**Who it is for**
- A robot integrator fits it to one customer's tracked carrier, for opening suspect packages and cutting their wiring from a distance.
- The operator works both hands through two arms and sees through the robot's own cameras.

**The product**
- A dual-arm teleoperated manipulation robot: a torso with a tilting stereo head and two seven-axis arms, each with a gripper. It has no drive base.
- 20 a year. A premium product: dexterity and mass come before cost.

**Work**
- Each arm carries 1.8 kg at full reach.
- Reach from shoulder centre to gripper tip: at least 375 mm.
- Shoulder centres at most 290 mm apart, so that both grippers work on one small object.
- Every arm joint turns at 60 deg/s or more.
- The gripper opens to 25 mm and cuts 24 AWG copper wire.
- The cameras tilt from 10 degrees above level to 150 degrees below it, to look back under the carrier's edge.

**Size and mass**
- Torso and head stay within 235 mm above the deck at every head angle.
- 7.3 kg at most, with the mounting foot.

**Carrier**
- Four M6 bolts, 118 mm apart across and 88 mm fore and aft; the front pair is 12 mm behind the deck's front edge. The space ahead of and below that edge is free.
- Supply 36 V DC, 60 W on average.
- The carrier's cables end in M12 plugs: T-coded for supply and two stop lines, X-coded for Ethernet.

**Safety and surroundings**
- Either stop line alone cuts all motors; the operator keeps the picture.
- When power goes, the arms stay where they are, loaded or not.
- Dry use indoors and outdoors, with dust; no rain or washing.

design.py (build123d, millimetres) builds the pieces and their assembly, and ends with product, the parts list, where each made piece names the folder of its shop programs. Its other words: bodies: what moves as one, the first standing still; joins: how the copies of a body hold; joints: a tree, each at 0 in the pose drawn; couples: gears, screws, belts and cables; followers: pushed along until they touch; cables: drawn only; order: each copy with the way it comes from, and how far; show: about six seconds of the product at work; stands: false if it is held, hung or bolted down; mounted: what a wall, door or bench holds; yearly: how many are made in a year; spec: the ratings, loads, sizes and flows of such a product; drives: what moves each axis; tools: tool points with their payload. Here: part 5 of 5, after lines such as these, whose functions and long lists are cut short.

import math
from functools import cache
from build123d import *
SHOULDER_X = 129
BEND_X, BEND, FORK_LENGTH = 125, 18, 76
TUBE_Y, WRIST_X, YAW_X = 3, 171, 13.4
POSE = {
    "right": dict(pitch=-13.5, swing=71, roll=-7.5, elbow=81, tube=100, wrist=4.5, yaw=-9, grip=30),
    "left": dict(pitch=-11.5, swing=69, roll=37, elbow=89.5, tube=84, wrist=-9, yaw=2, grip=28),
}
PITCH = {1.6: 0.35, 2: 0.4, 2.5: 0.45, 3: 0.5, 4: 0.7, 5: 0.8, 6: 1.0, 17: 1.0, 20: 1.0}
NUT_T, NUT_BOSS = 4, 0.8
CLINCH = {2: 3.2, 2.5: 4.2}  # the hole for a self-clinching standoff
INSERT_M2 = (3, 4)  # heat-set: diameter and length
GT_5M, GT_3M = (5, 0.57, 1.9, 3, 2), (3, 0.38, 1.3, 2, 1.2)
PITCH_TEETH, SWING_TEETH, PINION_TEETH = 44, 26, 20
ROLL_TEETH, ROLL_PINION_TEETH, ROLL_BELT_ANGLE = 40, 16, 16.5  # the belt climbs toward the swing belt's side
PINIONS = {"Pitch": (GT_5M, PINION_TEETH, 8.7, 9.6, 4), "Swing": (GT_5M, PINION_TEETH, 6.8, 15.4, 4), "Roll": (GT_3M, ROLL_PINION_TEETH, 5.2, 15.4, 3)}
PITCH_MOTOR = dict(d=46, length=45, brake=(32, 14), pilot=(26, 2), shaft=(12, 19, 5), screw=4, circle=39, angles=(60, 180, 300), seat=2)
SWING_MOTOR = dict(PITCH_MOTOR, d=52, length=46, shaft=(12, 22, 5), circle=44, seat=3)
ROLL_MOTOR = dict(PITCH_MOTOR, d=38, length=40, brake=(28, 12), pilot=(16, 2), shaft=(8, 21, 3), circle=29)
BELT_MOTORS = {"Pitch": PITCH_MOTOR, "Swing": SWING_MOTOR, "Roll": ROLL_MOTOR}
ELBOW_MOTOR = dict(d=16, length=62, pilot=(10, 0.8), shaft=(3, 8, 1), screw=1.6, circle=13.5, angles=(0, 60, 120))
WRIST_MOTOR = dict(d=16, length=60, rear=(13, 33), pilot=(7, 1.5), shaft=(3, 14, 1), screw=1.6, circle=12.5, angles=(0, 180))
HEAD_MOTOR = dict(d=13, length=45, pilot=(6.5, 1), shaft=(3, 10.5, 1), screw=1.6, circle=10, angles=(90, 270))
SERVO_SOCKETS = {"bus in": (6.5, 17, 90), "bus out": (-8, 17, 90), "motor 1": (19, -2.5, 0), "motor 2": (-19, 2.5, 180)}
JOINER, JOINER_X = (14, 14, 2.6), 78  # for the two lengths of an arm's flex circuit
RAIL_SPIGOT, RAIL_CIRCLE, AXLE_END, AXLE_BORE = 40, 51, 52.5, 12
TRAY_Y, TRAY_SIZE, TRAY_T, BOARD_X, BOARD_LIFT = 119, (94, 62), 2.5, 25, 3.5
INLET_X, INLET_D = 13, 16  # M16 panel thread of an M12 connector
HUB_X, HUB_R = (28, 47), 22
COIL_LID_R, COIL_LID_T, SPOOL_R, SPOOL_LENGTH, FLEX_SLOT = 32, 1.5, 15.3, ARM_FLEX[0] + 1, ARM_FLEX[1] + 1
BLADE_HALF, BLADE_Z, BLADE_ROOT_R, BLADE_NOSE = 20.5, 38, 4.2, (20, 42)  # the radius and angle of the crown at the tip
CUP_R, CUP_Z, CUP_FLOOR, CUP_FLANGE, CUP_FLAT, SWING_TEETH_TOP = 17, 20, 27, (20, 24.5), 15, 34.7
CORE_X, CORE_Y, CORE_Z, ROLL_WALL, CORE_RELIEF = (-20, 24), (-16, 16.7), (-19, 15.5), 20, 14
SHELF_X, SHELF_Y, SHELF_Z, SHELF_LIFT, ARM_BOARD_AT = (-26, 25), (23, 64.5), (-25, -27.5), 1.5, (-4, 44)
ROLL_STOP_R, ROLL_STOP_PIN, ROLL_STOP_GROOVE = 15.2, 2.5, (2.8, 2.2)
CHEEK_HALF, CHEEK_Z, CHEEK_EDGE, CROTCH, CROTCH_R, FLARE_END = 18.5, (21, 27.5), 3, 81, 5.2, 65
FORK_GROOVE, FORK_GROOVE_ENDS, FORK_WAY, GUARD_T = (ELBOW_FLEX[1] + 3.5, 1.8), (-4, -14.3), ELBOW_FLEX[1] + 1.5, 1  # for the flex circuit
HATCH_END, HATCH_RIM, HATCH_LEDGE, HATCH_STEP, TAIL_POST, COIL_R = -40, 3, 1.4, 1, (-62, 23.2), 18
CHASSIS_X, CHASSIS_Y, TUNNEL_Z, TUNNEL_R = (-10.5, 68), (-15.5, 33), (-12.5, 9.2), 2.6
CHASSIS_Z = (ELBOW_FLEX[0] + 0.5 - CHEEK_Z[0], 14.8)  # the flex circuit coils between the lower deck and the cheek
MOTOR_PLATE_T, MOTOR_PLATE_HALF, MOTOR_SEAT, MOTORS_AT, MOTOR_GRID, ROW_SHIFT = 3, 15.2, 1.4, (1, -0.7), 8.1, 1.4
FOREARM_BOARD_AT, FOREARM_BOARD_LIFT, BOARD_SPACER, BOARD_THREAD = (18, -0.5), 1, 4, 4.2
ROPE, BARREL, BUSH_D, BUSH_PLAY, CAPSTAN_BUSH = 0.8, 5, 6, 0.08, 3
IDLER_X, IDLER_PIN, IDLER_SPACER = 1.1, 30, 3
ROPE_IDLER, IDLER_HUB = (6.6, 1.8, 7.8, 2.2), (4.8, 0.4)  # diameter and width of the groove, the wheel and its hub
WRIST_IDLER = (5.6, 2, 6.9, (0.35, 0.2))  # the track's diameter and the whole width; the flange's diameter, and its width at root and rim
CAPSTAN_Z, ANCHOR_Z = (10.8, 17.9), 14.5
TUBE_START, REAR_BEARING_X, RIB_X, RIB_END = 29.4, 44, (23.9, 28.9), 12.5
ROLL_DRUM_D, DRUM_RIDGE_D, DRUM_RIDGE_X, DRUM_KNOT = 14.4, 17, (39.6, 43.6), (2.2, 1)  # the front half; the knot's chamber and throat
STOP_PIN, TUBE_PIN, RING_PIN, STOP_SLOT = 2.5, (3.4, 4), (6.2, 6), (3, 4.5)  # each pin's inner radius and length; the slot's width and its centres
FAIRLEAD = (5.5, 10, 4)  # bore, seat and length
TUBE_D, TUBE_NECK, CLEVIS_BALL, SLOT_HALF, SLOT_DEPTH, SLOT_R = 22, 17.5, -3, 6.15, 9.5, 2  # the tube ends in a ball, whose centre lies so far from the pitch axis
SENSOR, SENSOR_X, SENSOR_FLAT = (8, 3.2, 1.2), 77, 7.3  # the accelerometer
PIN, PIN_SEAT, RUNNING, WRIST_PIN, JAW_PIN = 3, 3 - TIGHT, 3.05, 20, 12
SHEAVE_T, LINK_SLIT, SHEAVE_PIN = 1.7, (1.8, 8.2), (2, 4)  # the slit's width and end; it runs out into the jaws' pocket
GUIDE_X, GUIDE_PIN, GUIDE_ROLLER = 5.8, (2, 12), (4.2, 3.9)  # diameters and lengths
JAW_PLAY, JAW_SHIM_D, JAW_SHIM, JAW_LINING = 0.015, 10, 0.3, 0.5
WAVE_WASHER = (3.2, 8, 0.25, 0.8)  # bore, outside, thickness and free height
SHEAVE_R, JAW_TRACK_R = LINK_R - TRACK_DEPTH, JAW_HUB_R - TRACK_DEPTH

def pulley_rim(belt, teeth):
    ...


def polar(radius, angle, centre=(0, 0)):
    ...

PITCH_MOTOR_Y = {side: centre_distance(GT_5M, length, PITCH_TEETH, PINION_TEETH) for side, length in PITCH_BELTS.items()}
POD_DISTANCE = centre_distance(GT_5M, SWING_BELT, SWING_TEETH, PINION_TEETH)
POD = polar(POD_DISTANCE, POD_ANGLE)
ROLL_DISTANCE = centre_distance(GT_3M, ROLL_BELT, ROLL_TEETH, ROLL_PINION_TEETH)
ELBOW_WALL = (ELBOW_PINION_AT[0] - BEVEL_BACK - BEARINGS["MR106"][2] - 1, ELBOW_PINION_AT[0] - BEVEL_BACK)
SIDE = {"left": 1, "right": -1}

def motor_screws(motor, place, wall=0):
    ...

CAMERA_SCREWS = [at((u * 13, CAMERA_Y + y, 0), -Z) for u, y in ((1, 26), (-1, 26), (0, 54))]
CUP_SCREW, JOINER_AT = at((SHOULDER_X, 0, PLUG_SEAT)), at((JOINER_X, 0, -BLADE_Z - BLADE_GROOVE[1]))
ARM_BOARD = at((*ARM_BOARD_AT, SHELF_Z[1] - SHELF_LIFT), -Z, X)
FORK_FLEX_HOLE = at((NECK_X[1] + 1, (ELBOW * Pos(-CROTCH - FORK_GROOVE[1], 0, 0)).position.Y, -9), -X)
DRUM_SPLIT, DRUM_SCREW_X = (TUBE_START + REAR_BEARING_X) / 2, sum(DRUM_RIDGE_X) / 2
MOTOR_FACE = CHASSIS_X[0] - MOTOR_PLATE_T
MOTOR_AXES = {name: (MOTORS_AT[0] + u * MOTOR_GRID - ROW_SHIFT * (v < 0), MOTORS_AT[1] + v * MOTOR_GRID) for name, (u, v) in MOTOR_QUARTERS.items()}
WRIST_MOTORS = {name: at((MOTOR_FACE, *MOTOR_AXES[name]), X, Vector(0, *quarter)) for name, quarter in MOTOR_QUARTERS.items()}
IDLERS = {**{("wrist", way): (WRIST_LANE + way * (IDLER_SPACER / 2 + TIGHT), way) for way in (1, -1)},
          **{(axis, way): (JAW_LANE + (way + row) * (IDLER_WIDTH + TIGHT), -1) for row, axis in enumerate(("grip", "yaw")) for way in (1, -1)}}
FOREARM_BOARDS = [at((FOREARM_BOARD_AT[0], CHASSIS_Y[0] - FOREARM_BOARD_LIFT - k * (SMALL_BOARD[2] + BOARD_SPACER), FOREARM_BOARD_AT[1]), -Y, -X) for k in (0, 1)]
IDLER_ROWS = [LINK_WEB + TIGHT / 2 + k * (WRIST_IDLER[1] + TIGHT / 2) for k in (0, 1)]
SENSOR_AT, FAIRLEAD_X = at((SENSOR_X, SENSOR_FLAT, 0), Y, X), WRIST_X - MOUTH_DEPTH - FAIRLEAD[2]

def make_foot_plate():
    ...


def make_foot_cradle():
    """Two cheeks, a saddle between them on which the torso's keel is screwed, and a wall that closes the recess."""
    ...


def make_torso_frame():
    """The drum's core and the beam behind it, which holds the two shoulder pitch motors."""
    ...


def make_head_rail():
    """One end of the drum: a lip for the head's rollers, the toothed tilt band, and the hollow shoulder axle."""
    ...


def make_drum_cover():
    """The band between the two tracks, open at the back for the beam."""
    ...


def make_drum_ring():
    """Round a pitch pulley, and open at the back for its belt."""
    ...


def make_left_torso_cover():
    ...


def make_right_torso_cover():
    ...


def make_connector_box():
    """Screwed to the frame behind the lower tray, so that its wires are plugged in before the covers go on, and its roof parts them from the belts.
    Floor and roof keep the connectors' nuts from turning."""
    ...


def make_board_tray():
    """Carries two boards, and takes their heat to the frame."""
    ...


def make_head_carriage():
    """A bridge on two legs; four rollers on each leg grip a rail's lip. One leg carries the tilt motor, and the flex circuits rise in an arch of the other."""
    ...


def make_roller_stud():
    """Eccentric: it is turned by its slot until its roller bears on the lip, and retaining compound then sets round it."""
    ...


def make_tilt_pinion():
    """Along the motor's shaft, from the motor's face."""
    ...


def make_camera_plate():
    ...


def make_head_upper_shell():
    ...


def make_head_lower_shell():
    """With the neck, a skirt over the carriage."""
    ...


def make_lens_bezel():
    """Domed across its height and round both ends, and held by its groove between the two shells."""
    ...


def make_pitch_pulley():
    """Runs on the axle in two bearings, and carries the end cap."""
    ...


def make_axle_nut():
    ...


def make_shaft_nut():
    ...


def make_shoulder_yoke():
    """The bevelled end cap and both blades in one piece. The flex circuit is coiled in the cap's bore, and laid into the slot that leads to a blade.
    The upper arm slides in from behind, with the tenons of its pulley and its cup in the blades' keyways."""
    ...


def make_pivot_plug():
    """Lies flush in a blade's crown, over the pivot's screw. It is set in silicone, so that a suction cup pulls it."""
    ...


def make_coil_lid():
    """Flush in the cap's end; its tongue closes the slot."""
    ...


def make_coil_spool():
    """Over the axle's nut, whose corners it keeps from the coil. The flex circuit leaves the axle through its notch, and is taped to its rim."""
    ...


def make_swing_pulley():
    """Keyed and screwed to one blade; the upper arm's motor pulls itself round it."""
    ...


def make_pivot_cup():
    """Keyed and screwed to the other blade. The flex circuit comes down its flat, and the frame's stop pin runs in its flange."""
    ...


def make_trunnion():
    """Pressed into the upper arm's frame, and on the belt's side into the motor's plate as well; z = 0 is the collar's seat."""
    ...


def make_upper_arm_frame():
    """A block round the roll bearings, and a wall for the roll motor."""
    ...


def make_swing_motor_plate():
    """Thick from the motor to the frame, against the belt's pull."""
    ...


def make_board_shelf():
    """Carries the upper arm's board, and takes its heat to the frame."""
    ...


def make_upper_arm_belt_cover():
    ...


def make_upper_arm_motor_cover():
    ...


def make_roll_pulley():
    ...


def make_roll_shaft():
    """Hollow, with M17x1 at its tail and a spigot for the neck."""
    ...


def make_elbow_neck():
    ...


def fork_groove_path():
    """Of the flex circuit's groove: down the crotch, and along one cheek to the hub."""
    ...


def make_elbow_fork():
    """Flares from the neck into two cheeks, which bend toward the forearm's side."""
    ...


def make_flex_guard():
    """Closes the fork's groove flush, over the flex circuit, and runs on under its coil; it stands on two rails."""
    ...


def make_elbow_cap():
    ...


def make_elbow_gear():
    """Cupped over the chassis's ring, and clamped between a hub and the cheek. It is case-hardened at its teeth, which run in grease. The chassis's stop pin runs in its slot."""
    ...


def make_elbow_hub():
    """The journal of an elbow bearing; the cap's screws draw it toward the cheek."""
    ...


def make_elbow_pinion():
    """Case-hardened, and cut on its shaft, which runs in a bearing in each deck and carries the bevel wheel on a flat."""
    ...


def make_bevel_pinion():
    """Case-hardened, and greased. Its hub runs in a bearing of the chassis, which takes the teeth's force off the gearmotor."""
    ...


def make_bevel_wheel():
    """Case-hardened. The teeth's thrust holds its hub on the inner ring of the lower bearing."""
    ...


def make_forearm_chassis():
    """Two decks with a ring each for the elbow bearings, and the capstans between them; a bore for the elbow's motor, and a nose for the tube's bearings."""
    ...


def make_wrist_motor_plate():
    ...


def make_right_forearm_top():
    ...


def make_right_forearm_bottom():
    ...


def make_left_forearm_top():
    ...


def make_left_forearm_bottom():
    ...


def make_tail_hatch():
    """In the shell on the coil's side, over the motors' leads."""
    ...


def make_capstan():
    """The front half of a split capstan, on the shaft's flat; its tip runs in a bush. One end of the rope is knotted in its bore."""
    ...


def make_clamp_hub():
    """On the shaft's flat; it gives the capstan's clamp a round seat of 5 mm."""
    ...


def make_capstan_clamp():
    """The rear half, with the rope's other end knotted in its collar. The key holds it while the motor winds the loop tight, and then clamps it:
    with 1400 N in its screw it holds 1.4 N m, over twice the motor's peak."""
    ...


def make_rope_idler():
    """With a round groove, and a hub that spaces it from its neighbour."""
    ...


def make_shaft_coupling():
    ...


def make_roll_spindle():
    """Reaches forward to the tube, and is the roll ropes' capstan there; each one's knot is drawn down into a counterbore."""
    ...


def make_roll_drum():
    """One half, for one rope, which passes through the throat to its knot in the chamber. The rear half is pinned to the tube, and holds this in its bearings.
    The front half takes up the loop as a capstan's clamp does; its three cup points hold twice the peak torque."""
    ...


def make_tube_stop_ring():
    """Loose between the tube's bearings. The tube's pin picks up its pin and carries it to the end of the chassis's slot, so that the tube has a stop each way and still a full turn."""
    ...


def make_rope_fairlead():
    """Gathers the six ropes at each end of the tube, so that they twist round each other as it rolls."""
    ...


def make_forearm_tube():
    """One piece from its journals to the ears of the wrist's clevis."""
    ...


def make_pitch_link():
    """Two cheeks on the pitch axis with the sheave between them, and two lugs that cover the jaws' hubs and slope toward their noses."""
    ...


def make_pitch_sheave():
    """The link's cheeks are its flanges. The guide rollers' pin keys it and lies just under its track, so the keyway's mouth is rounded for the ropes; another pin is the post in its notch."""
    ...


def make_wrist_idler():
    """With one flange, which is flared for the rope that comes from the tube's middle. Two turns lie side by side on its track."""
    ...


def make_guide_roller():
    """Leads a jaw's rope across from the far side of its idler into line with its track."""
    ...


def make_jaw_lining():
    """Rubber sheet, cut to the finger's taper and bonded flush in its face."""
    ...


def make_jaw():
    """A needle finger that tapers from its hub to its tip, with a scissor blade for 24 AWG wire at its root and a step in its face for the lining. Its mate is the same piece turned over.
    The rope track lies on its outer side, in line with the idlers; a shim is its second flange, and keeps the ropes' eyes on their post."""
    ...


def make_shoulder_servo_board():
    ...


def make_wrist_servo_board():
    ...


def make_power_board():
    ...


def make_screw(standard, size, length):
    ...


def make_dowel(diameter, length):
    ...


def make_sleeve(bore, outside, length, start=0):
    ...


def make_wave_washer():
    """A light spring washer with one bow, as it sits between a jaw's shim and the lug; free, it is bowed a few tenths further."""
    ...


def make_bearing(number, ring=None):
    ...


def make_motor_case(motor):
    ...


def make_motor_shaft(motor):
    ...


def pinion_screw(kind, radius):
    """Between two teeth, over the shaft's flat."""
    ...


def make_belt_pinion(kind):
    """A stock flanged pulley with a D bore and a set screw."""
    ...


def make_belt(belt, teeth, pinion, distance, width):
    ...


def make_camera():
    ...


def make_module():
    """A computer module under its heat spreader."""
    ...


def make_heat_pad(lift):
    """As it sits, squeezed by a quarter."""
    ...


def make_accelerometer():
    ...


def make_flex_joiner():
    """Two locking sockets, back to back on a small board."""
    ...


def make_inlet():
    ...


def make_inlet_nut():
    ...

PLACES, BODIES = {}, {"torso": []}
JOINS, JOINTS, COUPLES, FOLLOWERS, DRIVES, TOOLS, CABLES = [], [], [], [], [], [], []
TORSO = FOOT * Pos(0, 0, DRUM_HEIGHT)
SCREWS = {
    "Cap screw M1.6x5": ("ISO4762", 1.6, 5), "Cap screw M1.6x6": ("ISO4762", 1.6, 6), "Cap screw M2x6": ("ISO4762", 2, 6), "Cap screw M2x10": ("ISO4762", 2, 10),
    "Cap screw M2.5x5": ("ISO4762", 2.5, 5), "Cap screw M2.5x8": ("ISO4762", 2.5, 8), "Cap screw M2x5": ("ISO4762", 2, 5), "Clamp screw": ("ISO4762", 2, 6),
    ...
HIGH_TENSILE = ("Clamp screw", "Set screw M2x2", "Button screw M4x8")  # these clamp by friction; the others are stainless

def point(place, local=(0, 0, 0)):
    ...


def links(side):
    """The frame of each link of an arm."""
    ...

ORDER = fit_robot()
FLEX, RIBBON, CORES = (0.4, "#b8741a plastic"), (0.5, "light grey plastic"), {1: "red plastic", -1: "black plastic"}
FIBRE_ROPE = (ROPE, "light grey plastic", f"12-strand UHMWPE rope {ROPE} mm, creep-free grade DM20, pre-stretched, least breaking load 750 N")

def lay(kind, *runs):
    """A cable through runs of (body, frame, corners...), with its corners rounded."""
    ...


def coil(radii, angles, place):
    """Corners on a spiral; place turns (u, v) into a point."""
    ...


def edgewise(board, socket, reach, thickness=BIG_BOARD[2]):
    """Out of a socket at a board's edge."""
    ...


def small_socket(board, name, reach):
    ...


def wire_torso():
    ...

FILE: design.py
def wire_arm(side, start):
    frames, angle, way = links(side), POSE[side], SIDE[side]
    on = lambda link, *corners: (f"{side} {link}", frames[link], *corners)
    blade, level, flat = -BLADE_Z - 1.2, -30.5, SHOULDER_X - CUP_FLAT - 0.8
    arm_socket = lambda name, reach: edgewise(ARM_BOARD, SERVO_SOCKETS[name], reach)

    # through the axle, four times round the spool, and along the blade to the joiner; from there twice round the pivot cup
    beam = ("torso", TORSO, *start, (way * 20, 83, 28.3), (way * 1.5, 60, 28.3), (way * 1.5, 39.5, 29.3), (way * 1.5, 39.5, 0), (way * 1.5, 0, 0))
    notch, middle, plugged = AXLE_END + 1.5, HUB_X[1] + NUT_BOSS + SPOOL_LENGTH / 2, JOINER_AT.position.Z + 1.7
    spiral = coil((SPOOL_R + 0.9, HUB_R - 1), (295, 245 + 4 * 360 + angle["pitch"]), lambda y, z: (middle, y, z))
    half = len(spiral) // 2
    lay(FLEX, beam, ("torso", frames["torso"], (notch, 0, 0), (notch, 0, -SPOOL_R - 1.3), *spiral[:half]), (f"{side} shoulder", frames["torso"], *spiral[half:]),
        on("shoulder", (middle, 0, 1 - HUB_R), (middle, 0, plugged), (JOINER_X - JOINER[0] / 2, 0, plugged)))
    wrap = coil((CUP_R + 1, CUP_R + 3.5), (155 - angle["swing"], -600), lambda x, y: (x, y, level))
    lay(FLEX, on("shoulder", (JOINER_X + JOINER[0] / 2, 0, plugged), (flat, 0, blade), (flat, 0, level)), on("upper arm", *wrap, *arm_socket("bus in", 5.5)[::-1]))
    back = ROLL_WALL - ROLL_MOTOR["length"]
    lay(RIBBON, on("upper arm", (back, 44, -4), (-30, 50, -6), (-30, 50, -34.6), (21, 46.5, -34.6), *arm_socket("motor 1", 6)[::-1]))
    lay(RIBBON, on("upper arm", *[(*polar(r, 45, POD), -24) for r in (SWING_MOTOR["d"] / 2, 31)], (-31, 12, -28), *arm_socket("motor 2", 8)[::-1]))

    # through the roll shaft, under the guard in the fork's groove, and two and a half times round the elbow's hub
    under, floor = FORK_GROOVE[1] - 0.4, CHASSIS_Z[0] - 0.35
    hole, groove = FORK_FLEX_HOLE.position, coil((CROTCH_R + under,) * 2, (180, 270), lambda x, z: (fork_groove_path()[1][0] + x, 0, fork_groove_path()[1][1] + z))
    outer, inner = FOREARM_BOARDS
    rise, height = -FORK_GROOVE_ENDS[1] - 0.4, (CHASSIS_Z[0] - CHEEK_Z[0]) / 2
    turns = coil((rise, COIL_R - 0.8), (180, 1020 + angle["elbow"] - BEND), lambda x, y: (x, y, height))
    lay(FLEX, on("upper arm", *arm_socket("bus out", 5), (-14, 22, -34.5), (-29, 20, -33), (-29, 18, 0), (-29, 0, 0), (CORE_X[0], 0, 0)),
        on("elbow link", (60, 0, 0), (100, hole.Y, hole.Z), (hole.X + 5, hole.Y, hole.Z)),
        (f"{side} elbow link", frames["fork"], (-CROTCH - under, 0, hole.Z - 1), *groove, (-rise, 0, -CHEEK_Z[0] - under), *turns[:len(turns) // 2]),
        (f"{side} forearm", frames["fork"], *turns[len(turns) // 2:]), on("forearm", (*polar(COIL_R - 0.8, 325), floor), (40, -17, floor), (43.5, -18.9, -14), *small_socket(inner, "bus in", 4.5)[::-1]))
    level = FOREARM_BOARD_AT[1]
    lay(FLEX, on("forearm", *small_socket(inner, "bus out", 5), (-8, -26.7, level), (38, -26.9, level), (42.5, -26.4, level), *small_socket(outer, "bus in", 3.5)[::-1]))

    # the motors' ribbons cross between the two rows, and run along the outer flank to the boards' lower edges
    middle, tail = MOTORS_AT[1], ELBOW_WALL[0] - ELBOW_MOTOR["length"]
    plugs = (("elbow", inner, "motor 1"), ("grip", inner, "motor 2"), ("yaw", inner, "motor 3"), ("wrist", outer, "motor 1"), ("tube", outer, "motor 2"))
    for k, (axis, board, socket) in enumerate(plugs):
        x, z = tail - 2 - 0.6 * k, -15.2 - 0.55 * k
        if axis == "elbow":
            start = [(tail, 18, middle), (x, 18, middle)]
        else:
            y, row = MOTOR_AXES[axis]
            start = [(x - 8, y, row - math.copysign(WRIST_MOTOR["rear"][0] / 2, row)), (x - 5, y, middle)]
        lay(RIBBON, on("forearm", *start, (x, -16.3, middle), (x + 5, -17, z), (-12, -25.4, z), (-6, -25.4, z - 0.4), *small_socket(board, socket, 4.8)[::-1]))

    # the accelerometer's lead: three times round the tube in the nose
    x, start = CHASSIS_X[1] + 3, angle["tube"] + 25
    turns = coil((9.8, 15.5), (start, 1260), lambda y, z: (x, TUBE_Y + y, z))
    lay(FLEX, on("tube", (SENSOR_X - SENSOR[0] / 2, SENSOR_FLAT + 1, 0), (x + 0.4, TUBE_NECK / 2 + 0.6, 0)), (f"{side} tube", frames["forearm"], *turns[:len(turns) // 2]),
        on("forearm", *turns[len(turns) // 2:], (48, -13.5, 0), (45, -21, -10), (41, -21, -16.5), (12, -22, -16.5), *small_socket(outer, "motor 3", 4)[::-1]))

def rig_ropes(side):
    """Each axis of the wrist has two strands, which pull against each other. Those of a jaw go once round their idlers on the pitch axis,
    in opposite senses, so that the loop keeps its length as the wrist pitches. One leaves its idler in line with the jaw's track; the guide roller leads the other across into line.
    Every strand goes round the front of its sheave or jaw to the post at the back, so that a quarter turn and more still lies on the track at the end of travel."""
    frames, rope, guide = links(side), (BARREL + ROPE) / 2, (ROPE_IDLER[0] + ROPE) / 2
    on = lambda link, *corners: (f"{side} {link}", frames[link], *corners)
    mouths = TUBE_START + FAIRLEAD[2] - 1, FAIRLEAD_X + 1
    for axis, motor in WRIST_MOTORS.items():
        _, y, z = motor.position
        for way in (1, -1):
            if axis == "tube":
                drum = (ROLL_DRUM_D + ROPE) / 2 + 0.2
                bearing = 360 + math.degrees(math.atan2(z, y - TUBE_Y) + way * math.acos((drum - rope) / math.hypot(y - TUBE_Y, z)))
                throat = POSE[side]["tube"] + 270 + (720 if way > 0 else -1080)
                turns = coil((drum, drum), (bearing, throat), lambda v, w: (TUBE_Y + v, w))
                first, last = DRUM_SPLIT + way * ROPE / 2, DRUM_SPLIT + way * (DRUM_RIDGE_X[0] - DRUM_SPLIT - ROPE / 2)
                wound = [(first + (last - first) * k / (len(turns) - 1), *turn) for k, turn in enumerate(turns)]
                lay(FIBRE_ROPE, (f"{side} tube motor", frames["forearm"], (first, *polar(rope + 0.1, bearing, (y, z)))), on("forearm", *wound[:2]), (f"{side} tube", frames["forearm"], *wound[2:]))
                continue
            upper, lane = math.copysign(1, z), y + way * rope
            track = IDLERS[axis, way][0] + IDLERS[axis, way][1] * ROPE_IDLER[3] / 2
            capstan = (f"{side} {axis} motor", frames["forearm"], (MOTOR_FACE + CAPSTAN_Z[0] + way * 0.6, lane, z))
            idler = coil((guide + 0.1, guide + 0.1), (180, 180 + upper * 90), lambda u, w: (IDLER_X + u, track, MOTORS_AT[1] + w))
            mouth = on("forearm", *idler, (mouths[0], TUBE_Y + math.copysign(ROPE, y) + way * ROPE / 2, -upper * 1.3))
            if axis == "wrist":
                sheave, level = SHEAVE_R + ROPE / 2, way * SHEAVE_T / 4
                rim = coil((sheave + 0.1,) * 2, (way * 100 - POSE[side]["wrist"], -way * 155), lambda u, v: (u, v, level))
                ends = [on("tube", (mouths[1], way * 2, level)), on("wrist", *rim)]
            else:
                flank, sheave, wrap = (-1 if axis == "grip" else 1), JAW_TRACK_R + ROPE / 2 + 0.1, (WRIST_IDLER[0] + ROPE) / 2
                roller, crossed = (GUIDE_ROLLER[0] + ROPE) / 2, flank != way
                more = math.degrees(math.asin((wrap + roller) / GUIDE_X)) * crossed
                floor = IDLER_ROWS[not crossed] + WRIST_IDLER[3][0]
                turns = coil((wrap + 0.08,) * 2, (way * 90, POSE[side]["wrist"] - way * (270 + more)), lambda u, v: (WRIST_X + u, v))
                first, last = (floor + 0.52 * ROPE, floor + 1.54 * ROPE)[::1 if crossed else -1]
                turn = [(*each, way * (first + (last - first) * k / (len(turns) - 1))) for k, each in enumerate(turns)]
                guided = coil((roller + 0.05,) * 2, (-way * (90 + more), -way * 90), lambda u, v: (GUIDE_X + u, v, way * (last + (u + roller) / 7))) if crossed else []
                track, jaw = flank * (roller if crossed else wrap), POSE[side]["yaw"] + POSE[side]["grip"] * (axis == "grip")
                hub = coil((sheave,) * 2, (way * 90, jaw - way * 155), lambda u, w: (YAW_X + u, track, w))
                ends = [on("tube", (mouths[1], way * (1.2 if crossed else 0.5), way * (1.9 if crossed else 2.3)), *turn), on("wrist", *guided, hub[0]), (f"{side} {'moving' if axis == 'grip' else 'fixed'} jaw", frames["wrist"], *hub[1:])]
            lay(FIBRE_ROPE, capstan, mouth, *ends)


for arm, socket in wire_torso().items():
    wire_arm(arm, socket)
    rig_ropes(arm)


def copies(name, shape=None):
    shape = shape or make_screw(*SCREWS[name])
    return [place * shape for place in PLACES[name]]


if __name__ == "__main__":
    assembly = Compound(children=[
        *copies("Foot plate", make_foot_plate()),  # Foot plate
        *copies("Foot cradle", make_foot_cradle()),  # Foot cradle
        *copies("Torso frame", make_torso_frame()),  # Torso frame
        *copies("Head rail", make_head_rail()),  # Head rail
        *copies("Drum cover", make_drum_cover()),  # Drum cover
        *copies("Drum ring", make_drum_ring()),  # Drum ring
        *copies("Left torso cover", make_left_torso_cover()),  # Left torso cover
        *copies("Right torso cover", make_right_torso_cover()),  # Right torso cover
        *copies("Board tray", make_board_tray()),  # Board tray
        *copies("Head carriage", make_head_carriage()),  # Head carriage
        *copies("Roller stud", make_roller_stud()),  # Roller stud
        *copies("Tilt pinion", make_tilt_pinion()),  # Tilt pinion
        *copies("Camera plate", make_camera_plate()),  # Camera plate
        *copies("Head upper shell", make_head_upper_shell()),  # Head upper shell
        *copies("Head lower shell", make_head_lower_shell()),  # Head lower shell
        *copies("Lens bezel", make_lens_bezel()),  # Lens bezel
        *copies("Pitch pulley", make_pitch_pulley()),  # Pitch pulley
        *copies("Axle nut", make_axle_nut()),  # Axle nut
        *copies("Shaft nut", make_shaft_nut()),  # Shaft nut
        *copies("Shoulder yoke", make_shoulder_yoke()),  # Shoulder yoke
        *copies("Pivot plug", make_pivot_plug()),  # Pivot plug
        *copies("Swing pulley", make_swing_pulley()),  # Swing pulley
        *copies("Pivot cup", make_pivot_cup()),  # Pivot cup
        *copies("Trunnion", make_trunnion()),  # Trunnion
        *copies("Upper arm frame", make_upper_arm_frame()),  # Upper arm frame
        *copies("Swing motor plate", make_swing_motor_plate()),  # Swing motor plate
        *copies("Board shelf", make_board_shelf()),  # Board shelf
        *copies("Upper arm belt cover", make_upper_arm_belt_cover()),  # Upper arm belt cover
        *copies("Upper arm motor cover", make_upper_arm_motor_cover()),  # Upper arm motor cover
        *copies("Roll pulley", make_roll_pulley()),  # Roll pulley
        *copies("Roll shaft", make_roll_shaft()),  # Roll shaft
        *copies("Elbow neck", make_elbow_neck()),  # Elbow neck
        *copies("Elbow fork", make_elbow_fork()),  # Elbow fork
        *copies("Flex guard", make_flex_guard()),  # Flex guard
        *copies("Elbow cap", make_elbow_cap()),  # Elbow cap
        *copies("Elbow gear", make_elbow_gear()),  # Elbow gear
        *copies("Elbow hub", make_elbow_hub()),  # Elbow hub
        *copies("Elbow pinion", make_elbow_pinion()),  # Elbow pinion
        *copies("Forearm chassis", make_forearm_chassis()),  # Forearm chassis
        *copies("Wrist motor plate", make_wrist_motor_plate()),  # Wrist motor plate
        *copies("Right forearm top", make_right_forearm_top()),  # Right forearm top
        *copies("Right forearm bottom", make_right_forearm_bottom()),  # Right forearm bottom
        *copies("Left forearm top", make_left_forearm_top()),  # Left forearm top
        *copies("Left forearm bottom", make_left_forearm_bottom()),  # Left forearm bottom
        *copies("Tail hatch", make_tail_hatch()),  # Tail hatch
        *copies("Capstan", make_capstan()),  # Capstan
        *copies("Capstan clamp", make_capstan_clamp()),  # Capstan clamp
        *copies("Rope idler", make_rope_idler()),  # Rope idler
        *copies("Shaft coupling", make_shaft_coupling()),  # Shaft coupling
        *copies("Roll spindle", make_roll_spindle()),  # Roll spindle
        *copies("Rope fairlead", make_rope_fairlead()),  # Rope fairlead
        *copies("Roll drum", make_roll_drum()),  # Roll drum
        *copies("Forearm tube", make_forearm_tube()),  # Forearm tube
        *copies("Pitch link", make_pitch_link()),  # Pitch link
        *copies("Pitch sheave", make_pitch_sheave()),  # Pitch sheave
        *copies("Wrist idler", make_wrist_idler()),  # Wrist idler
        *copies("Jaw lining", make_jaw_lining()),  # Jaw lining
        *copies("Jaw", make_jaw()),  # Jaw
        *copies("Shoulder servo board", make_shoulder_servo_board()),  # Shoulder servo board
        *copies("Wrist servo board", make_wrist_servo_board()),  # Wrist servo board
        *copies("Power board", make_power_board()),  # Power board
        *copies("Connector box", make_connector_box()),  # Connector box
        *copies("Coil lid", make_coil_lid()),  # Coil lid
        *copies("Coil spool", make_coil_spool()),  # Coil spool
        *copies("Clamp hub", make_clamp_hub()),  # Clamp hub
        *copies("Tube stop ring", make_tube_stop_ring()),  # Tube stop ring
        *copies("Guide roller", make_guide_roller()),  # Guide roller
        *copies("Bevel pinion", make_bevel_pinion()),  # Bevel pinion
        *copies("Bevel wheel", make_bevel_wheel()),  # Bevel wheel
        *copies("Pitch motor", make_motor_case(PITCH_MOTOR)),  # Pitch motor
        *copies("Pitch motor shaft", make_motor_shaft(PITCH_MOTOR)),  # Pitch motor shaft
        *copies("Swing motor", make_motor_case(SWING_MOTOR)),  # Swing motor
        *copies("Swing motor shaft", make_motor_shaft(SWING_MOTOR)),  # Swing motor shaft
        *copies("Roll motor", make_motor_case(ROLL_MOTOR)),  # Roll motor
        *copies("Roll motor shaft", make_motor_shaft(ROLL_MOTOR)),  # Roll motor shaft
        *copies("Elbow motor", make_motor_case(ELBOW_MOTOR)),  # Elbow motor
        *copies("Elbow motor shaft", make_motor_shaft(ELBOW_MOTOR)),  # Elbow motor shaft
        *copies("Wrist motor", make_motor_case(WRIST_MOTOR)),  # Wrist motor
        *copies("Wrist motor shaft", make_motor_shaft(WRIST_MOTOR)),  # Wrist motor shaft
        *copies("Tilt motor", make_motor_case(HEAD_MOTOR)),  # Tilt motor
        *copies("Tilt motor shaft", make_motor_shaft(HEAD_MOTOR)),  # Tilt motor shaft
        *copies("Pitch pinion", make_belt_pinion("Pitch")),  # Pitch pinion
        *copies("Swing pinion", make_belt_pinion("Swing")),  # Swing pinion
        *copies("Roll pinion", make_belt_pinion("Roll")),  # Roll pinion
        *copies("Left pitch belt", make_belt(GT_5M, PITCH_TEETH, PINION_TEETH, PITCH_MOTOR_Y["left"], 9)),  # Left pitch belt
        *copies("Right pitch belt", make_belt(GT_5M, PITCH_TEETH, PINION_TEETH, PITCH_MOTOR_Y["right"], 9)),  # Right pitch belt
        *copies("Swing belt", make_belt(GT_5M, SWING_TEETH, PINION_TEETH, POD_DISTANCE, 15)),  # Swing belt
        *copies("Roll belt", make_belt(GT_3M, ROLL_TEETH, ROLL_PINION_TEETH, ROLL_DISTANCE, 15)),  # Roll belt
        *copies("Bearing 6804 outer ring", make_bearing("6804", "outer")),  # Bearing 6804 outer ring
        *copies("Bearing 6804 inner ring", make_bearing("6804", "inner")),  # Bearing 6804 inner ring
        *copies("Bearing 6803 outer ring", make_bearing("6803", "outer")),  # Bearing 6803 outer ring
        *copies("Bearing 6803 inner ring", make_bearing("6803", "inner")),  # Bearing 6803 inner ring
        *copies("Bearing 6802 outer ring", make_bearing("6802", "outer")),  # Bearing 6802 outer ring
        *copies("Bearing 6802 inner ring", make_bearing("6802", "inner")),  # Bearing 6802 inner ring
        *copies("Bearing 6801 outer ring", make_bearing("6801", "outer")),  # Bearing 6801 outer ring
        *copies("Bearing 6801 inner ring", make_bearing("6801", "inner")),  # Bearing 6801 inner ring
        *copies("Bearing 688 outer ring", make_bearing("688", "outer")),  # Bearing 688 outer ring
        *copies("Bearing 688 inner ring", make_bearing("688", "inner")),  # Bearing 688 inner ring
        *copies("Bearing 6703 outer ring", make_bearing("6703", "outer")),  # Bearing 6703 outer ring
        *copies("Bearing 6703 inner ring", make_bearing("6703", "inner")),  # Bearing 6703 inner ring
        *copies("Bearing MR106 outer ring", make_bearing("MR106", "outer")),  # Bearing MR106 outer ring
        *copies("Bearing MR106 inner ring", make_bearing("MR106", "inner")),  # Bearing MR106 inner ring
        *copies("Bearing MR115 outer ring", make_bearing("MR115", "outer")),  # Bearing MR115 outer ring
        *copies("Bearing MR115 inner ring", make_bearing("MR115", "inner")),  # Bearing MR115 inner ring
        *copies("Carriage roller", make_bearing("683")),  # Carriage roller
        *copies("Roller pin", make_dowel(3, 8)),  # Roller pin
        *copies("Pitch stop pin", make_dowel(4, 12)),  # Pitch stop pin
        *copies("Swing stop pin", make_dowel(4, 12)),  # Swing stop pin
        *copies("Elbow stop pin", make_dowel(4, 10)),  # Elbow stop pin
        *copies("Elbow dowel", make_dowel(3, 8)),  # Elbow dowel
        *copies("Plate dowel", make_dowel(3, 8)),  # Plate dowel
        *copies("Sheave pin", make_dowel(*SHEAVE_PIN)),  # Sheave pin
        *copies("Guide pin", make_dowel(*GUIDE_PIN)),  # Guide pin
        *copies("Tube stop pin", make_dowel(STOP_PIN, TUBE_PIN[1])),  # Tube stop pin
        *copies("Ring stop pin", make_dowel(STOP_PIN, RING_PIN[1])),  # Ring stop pin
        *copies("Roll stop pin", make_dowel(ROLL_STOP_PIN, 10)),  # Roll stop pin
        *copies("Idler pin", make_dowel(3, IDLER_PIN)),  # Idler pin
        *copies("Wrist pin", make_dowel(PIN, WRIST_PIN)),  # Wrist pin
        *copies("Jaw pin", make_dowel(PIN, JAW_PIN)),  # Jaw pin
        *copies("Spindle bush", make_sleeve(BARREL + BUSH_PLAY, BUSH_D, 5, -5)),  # Spindle bush
        *copies("Capstan bush", make_sleeve(BARREL + BUSH_PLAY, BUSH_D, CAPSTAN_BUSH, -CAPSTAN_BUSH)),  # Capstan bush
        *copies("Idler spacer", make_sleeve(3.2, 5, IDLER_SPACER)),  # Idler spacer
        *copies("Board spacer", make_sleeve(2.2, 4, BOARD_SPACER)),  # Board spacer
        *copies("Jaw washer", make_sleeve(RUNNING, JAW_SHIM_D, JAW_SHIM)),  # Jaw washer
        *copies("Wave washer", make_wave_washer()),  # Wave washer
        *copies("Heat pad", make_heat_pad(BOARD_LIFT)),  # Heat pad
        *copies("Thin heat pad", make_heat_pad(SHELF_LIFT)),  # Thin heat pad
        *copies("Standoff M2.5x6", make_sleeve(2.5, CLINCH[2.5], 6)),  # Standoff M2.5x6
        *copies("Standoff M2.5x4", make_sleeve(2.5, CLINCH[2.5], 4)),  # Standoff M2.5x4
        *copies("Standoff M2x4", make_sleeve(2, CLINCH[2], 4)),  # Standoff M2x4
        *copies("Heat-set insert", make_sleeve(3, 4, 6, -6)),  # Heat-set insert
        *copies("Insert M2", make_sleeve(2, *INSERT_M2, -INSERT_M2[1])),  # Insert M2
        *copies("Zoom camera", make_camera()),  # Zoom camera
        *copies("Lens window", make_sleeve(0, 34, 1.5)),  # Lens window
        *copies("Microphone", make_sleeve(0, 9.7, 4.5)),  # Microphone
        *copies("Accelerometer", make_accelerometer()),  # Accelerometer
        *copies("Flex joiner", make_flex_joiner()),  # Flex joiner
        *copies("Host computer", make_module()),  # Host computer
        *copies("Video capture module", make_module()),  # Video capture module
        *copies("Power inlet", make_inlet()),  # Power inlet
        *copies("Data socket", make_inlet()),  # Data socket
        *copies("Inlet nut", make_inlet_nut()),  # Inlet nut
        *copies("Cap screw M1.6x5"),  # Cap screw M1.6x5
        *copies("Cap screw M1.6x6"),  # Cap screw M1.6x6
        *copies("Cap screw M2x5"),  # Cap screw M2x5
        *copies("Cap screw M2x6"),  # Cap screw M2x6
        *copies("Cap screw M2x10"),  # Cap screw M2x10
        *copies("Cap screw M2.5x5"),  # Cap screw M2.5x5
        *copies("Cap screw M2.5x8"),  # Cap screw M2.5x8
        *copies("Cap screw M3x6"),  # Cap screw M3x6
        *copies("Cap screw M3x8"),  # Cap screw M3x8
        *copies("Cap screw M3x10"),  # Cap screw M3x10
        *copies("Cap screw M3x12"),  # Cap screw M3x12
        *copies("Cap screw M4x14"),  # Cap screw M4x14
        *copies("Cap screw M5x20"),  # Cap screw M5x20
        *copies("Clamp screw"),  # Clamp screw
        *copies("Button screw M4x8"),  # Button screw M4x8
        *copies("Sunk screw M2x6"),  # Sunk screw M2x6
        *copies("Sunk screw M2.5x6"),  # Sunk screw M2.5x6
        *copies("Sunk screw M2.5x10"),  # Sunk screw M2.5x10
        *copies("Sunk screw M3x6"),  # Sunk screw M3x6
        *copies("Sunk screw M3x8"),  # Sunk screw M3x8
        *copies("Sunk screw M3x12"),  # Sunk screw M3x12
        *copies("Sunk screw M3x14"),  # Sunk screw M3x14
        *copies("Sunk screw M3x16"),  # Sunk screw M3x16
        *copies("Sunk screw M4x12"),  # Sunk screw M4x12
        *copies("Sunk screw M6x16"),  # Sunk screw M6x16
        *copies("Set screw M2x2"),  # Set screw M2x2
        *copies("Set screw M2x3"),  # Set screw M2x3
        *copies("Set screw M3x3"),  # Set screw M3x3
        *copies("Set screw M4x4"),  # Set screw M4x4
        *copies("Nose screw"),  # Nose screw
    ])

ALU, STRONG_ALU, TOUGH_STEEL, GEAR_STEEL = "aluminium 6061-T6", "aluminium 7075-T6", "alloy steel 42CrMo4", "case-hardening steel 16MnCr5"
TAN, BLACK, BRIGHT = "#dcb486 paint", "black anodised", "aluminium"
PITCH_UNIT = "flat brushless servo motor 46 x 45, 36 V 40 W, geared 36:1, 4.3 N m, shaft on two ball bearings for 500 N, with spring-applied brake 5 N m"
SWING_UNIT = "flat brushless servo motor 52 x 46, 36 V 40 W, geared 64:1, 7.3 N m, shaft on two ball bearings for 900 N, with spring-applied brake 9 N m"
ROLL_UNIT = "flat brushless servo motor 38 x 40, 36 V 24 W, geared 50:1, 2.2 N m, shaft on two ball bearings for 500 N, with spring-applied brake 3.5 N m"
ELBOW_UNIT = "brushless servo gearmotor 16 x 62 with encoder (maxon ECX SPEED 16 M HP, three-stage GPX 16 C), geared 83:1, 0.36 N m"
WRIST_UNIT = "brushless servo gearmotor 16 x 60 with encoder (maxon ECX SPEED 13 M HP, four-stage GPX 16 C), geared 243:1, 0.5 N m"
TILT_UNIT = "brushless servo gearmotor 13 x 45 with Hall sensors (maxon EC 13, three-stage GP 13 A), geared 131:1, 0.22 N m"


def made(folder, material, finish, **more):
    return {"folder": folder, "material": material, "finish": finish, **more}


def bought(name, finish, grams, **more):
    return {"bought": name, "finish": finish, "grams": grams, **more}


def thread(male, diameter, pitch, start, end):
    return {"male": male, "d": diameter, "pitch": pitch, "from": list(start), "to": list(end)}


def motor_threads(motor):
    size = motor["screw"]
    return [thread(False, size, PITCH[size], point(s), point(s, (0, 0, -2.4 * size))) for s in motor_screws(motor, Pos())]


def pinion_threads(kind):
    belt, teeth, _, _, size = PINIONS[kind]
    return [thread(False, size, PITCH[size], *[point(pinion_screw(kind, radius)) for radius in (pulley_rim(belt, teeth) - belt[4], BELT_MOTORS[kind]["shaft"][2])])]


def pose(head, **angles):
    return {"head tilt": head, **{f"{side} {axis}": pair[k] - POSE[side][axis] for axis, pair in angles.items() for k, side in enumerate(("right", "left"))}}


product = {
    "name": "Dual-arm teleoperated manipulation robot",
    "yearly": 20,
    "pieces": {
        "Foot plate": made("foot_plate", ALU, BLACK),
        "Foot cradle": made("foot_cradle", ALU, BLACK),
        "Torso frame": made("torso_frame", ALU, BLACK),
        "Head rail": made("head_rail", STRONG_ALU, BLACK, threads=[thread(True, 20, 1, (AXLE_END, 0, 0), (HUB_X[1], 0, 0))]),
        "Drum cover": made("drum_cover", "PA12", TAN),
        "Drum ring": made("drum_ring", "PA12", TAN),
        "Left torso cover": made("left_torso_cover", "PA12", TAN),
        "Right torso cover": made("right_torso_cover", "PA12", TAN),
        "Board tray": made("board_tray", ALU, BRIGHT),
        "Head carriage": made("head_carriage", STRONG_ALU, BLACK),
        "Roller stud": made("roller_stud", "stainless steel 303", "stainless steel"),
        "Tilt pinion": made("tilt_pinion", "brass C360", "brass"),
        "Camera plate": made("camera_plate", ALU, BRIGHT),
        "Head upper shell": made("head_upper_shell", "PA12", TAN),
        "Head lower shell": made("head_lower_shell", "PA12", TAN),
        "Lens bezel": made("lens_bezel", "PA12", "black paint"),
        "Pitch pulley": made("pitch_pulley", ALU, BRIGHT),
        "Axle nut": made("axle_nut", "stainless steel 303", "stainless steel", threads=[thread(False, 20, 1, (0, 0, 0), (0, 0, NUT_T))]),
        "Shaft nut": made("shaft_nut", "stainless steel 303", "stainless steel", threads=[thread(False, 17, 1, (0, 0, 0), (0, 0, NUT_T))]),
        "Shoulder yoke": made("shoulder_yoke", ALU, BRIGHT),
        "Pivot plug": made("pivot_plug", ALU, BRIGHT),
        "Swing pulley": made("swing_pulley", STRONG_ALU, BRIGHT),
        "Pivot cup": made("pivot_cup", STRONG_ALU, BRIGHT),
        "Trunnion": made("trunnion", "stainless steel 303", "stainless steel"),
        "Upper arm frame": made("upper_arm_frame", STRONG_ALU, BRIGHT),
        "Swing motor plate": made("swing_motor_plate", STRONG_ALU, BRIGHT),
        "Board shelf": made("board_shelf", ALU, BRIGHT),
        "Upper arm belt cover": made("upper_arm_belt_cover", "PA12", TAN),
        "Upper arm motor cover": made("upper_arm_motor_cover", "PA12", TAN),
        "Roll pulley": made("roll_pulley", STRONG_ALU, BRIGHT),
        "Roll shaft": made("roll_shaft", STRONG_ALU, BRIGHT, threads=[thread(True, 17, 1, (CORE_X[0] - 5, 0, 0), (CORE_X[0], 0, 0))]),
        "Elbow neck": made("elbow_neck", ALU, BRIGHT),
        "Elbow fork": made("elbow_fork", STRONG_ALU, BRIGHT),
        "Flex guard": made("flex_guard", "PA12", "light grey paint"),
        "Elbow cap": made("elbow_cap", STRONG_ALU, BRIGHT),
        "Elbow gear": made("elbow_gear", GEAR_STEEL, "blackened steel"),
        "Elbow hub": made("elbow_hub", STRONG_ALU, BRIGHT),
        "Elbow pinion": made("elbow_pinion", GEAR_STEEL, "blackened steel"),
        "Forearm chassis": made("forearm_chassis", STRONG_ALU, BRIGHT),
        "Wrist motor plate": made("wrist_motor_plate", ALU, BRIGHT),
        "Right forearm top": made("right_forearm_top", "PA12", TAN),
        "Right forearm bottom": made("right_forearm_bottom", "PA12", TAN),
        "Left forearm top": made("left_forearm_top", "PA12", TAN),
        "Left forearm bottom": made("left_forearm_bottom", "PA12", TAN),
        "Tail hatch": made("tail_hatch", "PA12", TAN),
        "Capstan": made("capstan", TOUGH_STEEL, "blackened steel"),
        "Capstan clamp": made("capstan_clamp", TOUGH_STEEL, "blackened steel"),
        "Rope idler": made("rope_idler", "phosphor bronze", "bronze"),
        "Shaft coupling": made("shaft_coupling", TOUGH_STEEL, "blackened steel"),
        "Roll spindle": made("roll_spindle", TOUGH_STEEL, "blackened steel"),
        "Rope fairlead": made("rope_fairlead", "phosphor bronze", "bronze"),
        "Roll drum": made("roll_drum", STRONG_ALU, BRIGHT),
        "Forearm tube": made("forearm_tube", STRONG_ALU, BRIGHT),
        "Pitch link": made("pitch_link", TOUGH_STEEL, "nickel"),
        "Pitch sheave": made("pitch_sheave", TOUGH_STEEL, "nickel"),
        "Wrist idler": made("wrist_idler", "nickel silver", "nickel"),
        "Jaw": made("jaw", "stainless steel 420", "stainless steel"),
        "Shoulder servo board": made("shoulder_servo_board", "FR4", "green"),
        "Wrist servo board": made("wrist_servo_board", "FR4", "green"),
        "Power board": made("power_board", "FR4", "green"),
        "Connector box": made("connector_box", "PA12", TAN),

        "Coil lid": made("coil_lid", "PA12", "light grey paint"),
        "Coil spool": made("coil_spool", "PA12", "white plastic"),
        "Clamp hub": made("clamp_hub", TOUGH_STEEL, "blackened steel"),
        "Tube stop ring": made("tube_stop_ring", STRONG_ALU, BRIGHT),
        "Guide roller": made("guide_roller", "nickel silver", "nickel"),
        "Bevel pinion": made("bevel_pinion", GEAR_STEEL, "blackened steel"),
        "Bevel wheel": made("bevel_wheel", GEAR_STEEL, "blackened steel"),
        "Pitch motor": bought(PITCH_UNIT, "black paint", 322, threads=motor_threads(PITCH_MOTOR)),
        "Pitch motor shaft": bought(PITCH_UNIT, "steel", 22),
        "Swing motor": bought(SWING_UNIT, "black paint", 390, threads=motor_threads(SWING_MOTOR)),
        "Swing motor shaft": bought(SWING_UNIT, "steel", 25),
        "Roll motor": bought(ROLL_UNIT, "black paint", 200, threads=motor_threads(ROLL_MOTOR)),
        "Roll motor shaft": bought(ROLL_UNIT, "steel", 11),
        "Elbow motor": bought(ELBOW_UNIT, "black paint", 76, threads=motor_threads(ELBOW_MOTOR)),
        "Elbow motor shaft": bought(ELBOW_UNIT, "steel", 1),
        "Wrist motor": bought(WRIST_UNIT, "black paint", 55, threads=motor_threads(WRIST_MOTOR)),
        "Wrist motor shaft": bought(WRIST_UNIT, "steel", 1),
        "Tilt motor": bought(TILT_UNIT, "black paint", 31, threads=motor_threads(HEAD_MOTOR)),
        "Tilt motor shaft": bought(TILT_UNIT, "steel", 1),
        "Pitch pinion": bought("timing pulley 5GT, 20 teeth, for 9 mm, D bore 12", "aluminium", 16, material="aluminium", threads=pinion_threads("Pitch")),
        "Swing pinion": bought("timing pulley 5GT, 20 teeth, for 15 mm, D bore 12", "aluminium", 24, material="aluminium", threads=pinion_threads("Swing")),
        "Roll pinion": bought("timing pulley 3GT, 16 teeth, for 15 mm, D bore 8", "aluminium", 4.5, material="aluminium", threads=pinion_threads("Roll")),
        "Left pitch belt": bought("toothed belt 315-5GT, 9 mm wide, high-torque grade", "black rubber", 12, material="rubber"),
        "Right pitch belt": bought("toothed belt 420-5GT, 9 mm wide, high-torque grade", "black rubber", 15, material="rubber"),
        "Swing belt": bought("toothed belt 240-5GT, 15 mm wide, high-torque grade", "black rubber", 14, material="rubber"),
        "Roll belt": bought("toothed belt 171-3GT, 15 mm wide, high-torque grade", "black rubber", 7, material="rubber"),
        "Bearing 6804 outer ring": {"bought": "BEARING 6804"},
        "Bearing 6804 inner ring": {"bought": "BEARING 6804"},
        "Bearing 6803 outer ring": {"bought": "BEARING 6803"},
        "Bearing 6803 inner ring": {"bought": "BEARING 6803"},
        "Bearing 6802 outer ring": {"bought": "BEARING 6802"},
        "Bearing 6802 inner ring": {"bought": "BEARING 6802"},
        "Bearing 6801 outer ring": {"bought": "BEARING 6801"},
        "Bearing 6801 inner ring": {"bought": "BEARING 6801"},
        "Bearing 688 outer ring": bought("open ball bearing 8 x 16 x 4", "steel", 2.2, material="bearing steel 100Cr6"),
        "Bearing 688 inner ring": bought("open ball bearing 8 x 16 x 4", "steel", 1, material="bearing steel 100Cr6"),
        "Bearing 6703 outer ring": bought("shielded ball bearing 6703, 17 x 23 x 4", "steel", 2.7, material="bearing steel 100Cr6"),
        "Bearing 6703 inner ring": bought("shielded ball bearing 6703, 17 x 23 x 4", "steel", 1.3, material="bearing steel 100Cr6"),
        "Bearing MR106 outer ring": bought("shielded ball bearing MR106, 6 x 10 x 3", "steel", 0.5, material="bearing steel 100Cr6"),
        "Bearing MR106 inner ring": bought("shielded ball bearing MR106, 6 x 10 x 3", "steel", 0.2, material="bearing steel 100Cr6"),
        "Bearing MR115 outer ring": bought("shielded ball bearing MR115, 5 x 11 x 4", "steel", 1, material="bearing steel 100Cr6"),
        "Bearing MR115 inner ring": bought("shielded ball bearing MR115, 5 x 11 x 4", "steel", 0.5, material="bearing steel 100Cr6"),
        "Carriage roller": {"bought": "BEARING 683"},
        "Roller pin": {"bought": "ISO2338 3x8"},
        "Pitch stop pin": {"bought": "ISO2338 4x12"},
        "Elbow dowel": {"bought": "ISO2338 3x8"},
        "Plate dowel": {"bought": "ISO2338 3x8"},
        "Sheave pin": bought("hardened dowel pin DIN 6325 2 x 4", "steel", 0.1, material="bearing steel 100Cr6"),
        "Guide pin": bought("hardened dowel pin ISO 8734 2 x 12", "steel", 0.3, material="bearing steel 100Cr6"),
        "Tube stop pin": bought("hardened dowel pin ISO 8734 2.5 x 4", "steel", 0.15, material="bearing steel 100Cr6"),
        "Ring stop pin": bought("hardened dowel pin ISO 8734 2.5 x 6", "steel", 0.23, material="bearing steel 100Cr6"),
        "Swing stop pin": bought("hardened dowel pin ISO 8734 4 x 12", "steel", 1.2, material="bearing steel 100Cr6"),
        "Elbow stop pin": bought("hardened dowel pin ISO 8734 4 x 10", "steel", 1, material="bearing steel 100Cr6"),
        "Roll stop pin": bought("hardened dowel pin ISO 8734 2.5 x 10", "steel", 0.4, material="bearing steel 100Cr6"),
        "Idler pin": bought("hardened dowel pin ISO 8734 3 x 30", "steel", 1.7, material="bearing steel 100Cr6"),
        "Wrist pin": bought("hardened dowel pin ISO 8734 3 x 20", "steel", 1.1, material="bearing steel 100Cr6"),
        "Jaw pin": bought("hardened dowel pin ISO 8734 3 x 12", "steel", 0.7, material="bearing steel 100Cr6"),
        "Spindle bush": bought("polymer sleeve bush 5 x 6 x 5", "dark grey plastic", 0.06, material="PA6-GF30"),
        "Capstan bush": bought("polymer sleeve bush 5 x 6 x 3", "dark grey plastic", 0.04, material="PA6-GF30"),
        "Idler spacer": bought("nylon spacer 3.2 x 5 x 3", "white plastic", 0.05, material="PA6"),
        "Board spacer": bought("aluminium spacer 2.2 x 4 x 4", "aluminium", 0.1, material="aluminium"),
        "Jaw washer": bought("stainless shim washer 3 x 10 x 0.3", "stainless steel", 0.17, material="stainless spring steel 301"),
        "Jaw lining": bought("nitrile rubber lining 25 x 4.2 x 0.5, 70 Shore A, cut to the jaw's taper", "black rubber", 0.05, material="rubber"),
        "Wave washer": bought("light wave spring washer {} x {} x {}, one bow, free height {}".format(*WAVE_WASHER), "stainless steel", 0.08, material="stainless spring steel 301"),
        "Heat pad": bought("self-adhesive thermal gap pad 30 x 24 x 4.5, 3 W/mK", "light grey rubber", 8, material="silicone"),
        "Thin heat pad": bought("self-adhesive thermal gap pad 30 x 24 x 2, 3 W/mK", "light grey rubber", 3.5, material="silicone"),
        "Standoff M2.5x6": {"bought": "STANDOFF M2.5x6"},
        "Standoff M2.5x4": {"bought": "STANDOFF M2.5x4"},
        "Standoff M2x4": bought("self-clinching standoff M2 x 4", "stainless steel", 0.15, material="stainless steel 303", threads=[thread(False, 2, 0.4, (0, 0, 4), (0, 0, 0))]),
        "Heat-set insert": {"bought": "INSERT M3x6"},
        "Insert M2": {"bought": "INSERT M2x4"},
        "Zoom camera": bought("HD zoom camera block 10x, 12 V 3 W", "black plastic", 165, threads=[thread(False, 2.5, 0.45, point(s), point(s, (0, 0, -5))) for s in CAMERA_SCREWS]),
        "Lens window": bought("coated glass window 34 x 1.5", "clear", 3.4, material="glass"),
        "Microphone": bought("electret microphone capsule 9.7 x 4.5", "aluminium", 0.7),
        "Accelerometer": bought("three-axis accelerometer on a flex lead, serial output, 3.3 V", "black plastic", 0.3),
        "Flex joiner": bought("FFC extension board, 18 ways, 0.5 mm pitch", "green", 0.9),
        "Host computer": bought("single-board computer with Ethernet and CAN, 12 V 4 W", "black paint", 40),
        "Video capture module": bought("two-channel HD video and audio encoder, 12 V 3 W", "black paint", 35),
        "Power inlet": bought("M12 T-coded panel connector 63 V 12 A", "nickel", 20, threads=[thread(True, INLET_D, 1.5, (0, 0, 0), (0, 0, -9))]),
        "Data socket": bought("M12 X-coded Ethernet panel connector", "nickel", 20, threads=[thread(True, INLET_D, 1.5, (0, 0, 0), (0, 0, -9))]),
        "Inlet nut": bought("panel nut M16x1.5", "nickel", 3, material="brass", threads=[thread(False, INLET_D, 1.5, (0, 0, 0), (0, 0, 3))]),
        **{name: {"bought": f"{standard} {'' if standard == 'TAPPING' else 'M'}{size}x{length}", "finish": "blackened steel" if name in HIGH_TENSILE else "stainless steel"}
           for name, (standard, size, length) in SCREWS.items()},
    },
    "bodies": BODIES,
    "joins": JOINS,
    "joints": JOINTS,
    "couples": COUPLES,
    "followers": FOLLOWERS,
    "drives": DRIVES,
    "tools": TOOLS,
    # Rails: 36 V 9 A for the motors and brakes, from the power board, behind its 10 A fuse and the two stop switches. The host holds each arm and the torso to 3 A,
    # so that the inlet (12 A), its two cores of 1 mm2 and their XT30 plug (15 A) carry 9.5 A at most, with the converter. Each arm and the torso have a 3.15 A fuse,
    # and each forearm and the head one of 2 A, on the shoulder servo board that feeds it;
    # 12 V 1.5 A from its converter for the host, the video module, the cameras and the servo boards' logic, which stay alive in a stop;
    # 3.3 V 0.3 A from the converter on each servo board for its logic, its motors' encoders and the accelerometer.
    # The inlet carries 36 V, 0 V and two stop lines, which the operator's button holds at 36 V through two contacts. Either line, broken or shorted to the frame,
    # opens its switch, and the host reads both switches back. The data socket's lead goes to the host. One screw of the power board bonds the frame to 0 V.
    # The power board's lead takes 12 V, CAN and both read-backs to the host; of the two ribbons between host and video module, one carries 12 V and the other the video.
    # The arm's own weight leaves 1.4 N m at the shoulder, so the pitch, swing and roll motors have brakes, which close when the 36 V goes.
    # The forearm nearly balances on the elbow; there and at the wrist a held load sinks against the gearing.
    # Each gearmotor has a single-turn encoder, and the tilt motor Hall sensors. At power-up each axis is homed against its stop at half of its current limit, the tube against its stop ring, and the counts are kept through a stop.
    # Each wrist has an accelerometer, on its tube's neck; its angles are worked out from the motors, without sensors of its own
    # A flex circuit of 36 V, 12 V and CAN runs to every servo board, and ends in keyed, locking flex sockets of 0.5 A a way: 18 ways to the shoulder boards, 12 beyond.
    # Each has its contacts on one face and its tracks straight through, so the socket that sends counts its ways backward from the one that receives.
    # Each motor's ribbon carries its three phases, its encoder and its brake:
    #   both pitch motors and brakes: the shoulder servo board in the torso, 1.3 A each and 1.7 A at peak, and 0.12 A a brake, halved 0.2 s after it releases
    #   swing and roll motors and brakes: the shoulder servo board in that upper arm, likewise, fed by the first flex circuit
    #   elbow, yaw and grip motors: the inner wrist servo board, 0.7 A and twice 0.4 A at peak, fed by the second flex circuit
    #   wrist pitch and tube motors, 0.4 A each, and the accelerometer: the outer wrist servo board, fed from the inner one
    #   tilt motor, 0.4 A: the wrist servo board in the head, fed from the torso's servo board by a flex circuit inside the drum
    # Each camera has its own flex circuit to the video module, and the right one takes the microphone.
    "cables": CABLES,
    "order": ORDER,
    "show": [
        {"move": pose(10, pitch=(15, -15), swing=(45, 45), roll=(-20, 20), elbow=(40, 40), grip=(10, 10)), "seconds": 1.5},
        {"move": pose(35, pitch=(-3, 3), swing=(68, 68), roll=(-14, 14), elbow=(75, 75), wrist=(20, -20), yaw=(-20, -20), grip=(45, 45)), "seconds": 1.5},
        {"move": pose(35, grip=(0, 45), tube=(90, 200)), "seconds": 1},
        {"move": pose(20, pitch=(10, -10), wrist=(-30, 30), yaw=(15, 15), tube=(-90, 90), grip=(0, 0)), "seconds": 1},
        {"move": {joint["name"]: 0 for joint in JOINTS if "range" in joint}, "seconds": 1.2},
    ],
    # The foot is bolted at the front edge of a carrier robot or a bench stand, which is not part of the product; the head swings down ahead of that edge.
    "stands": False,
    "mounted": ["Foot plate-1"],
    "spec": {"grams": 7300, "volts": 36, "watts": 60},
}
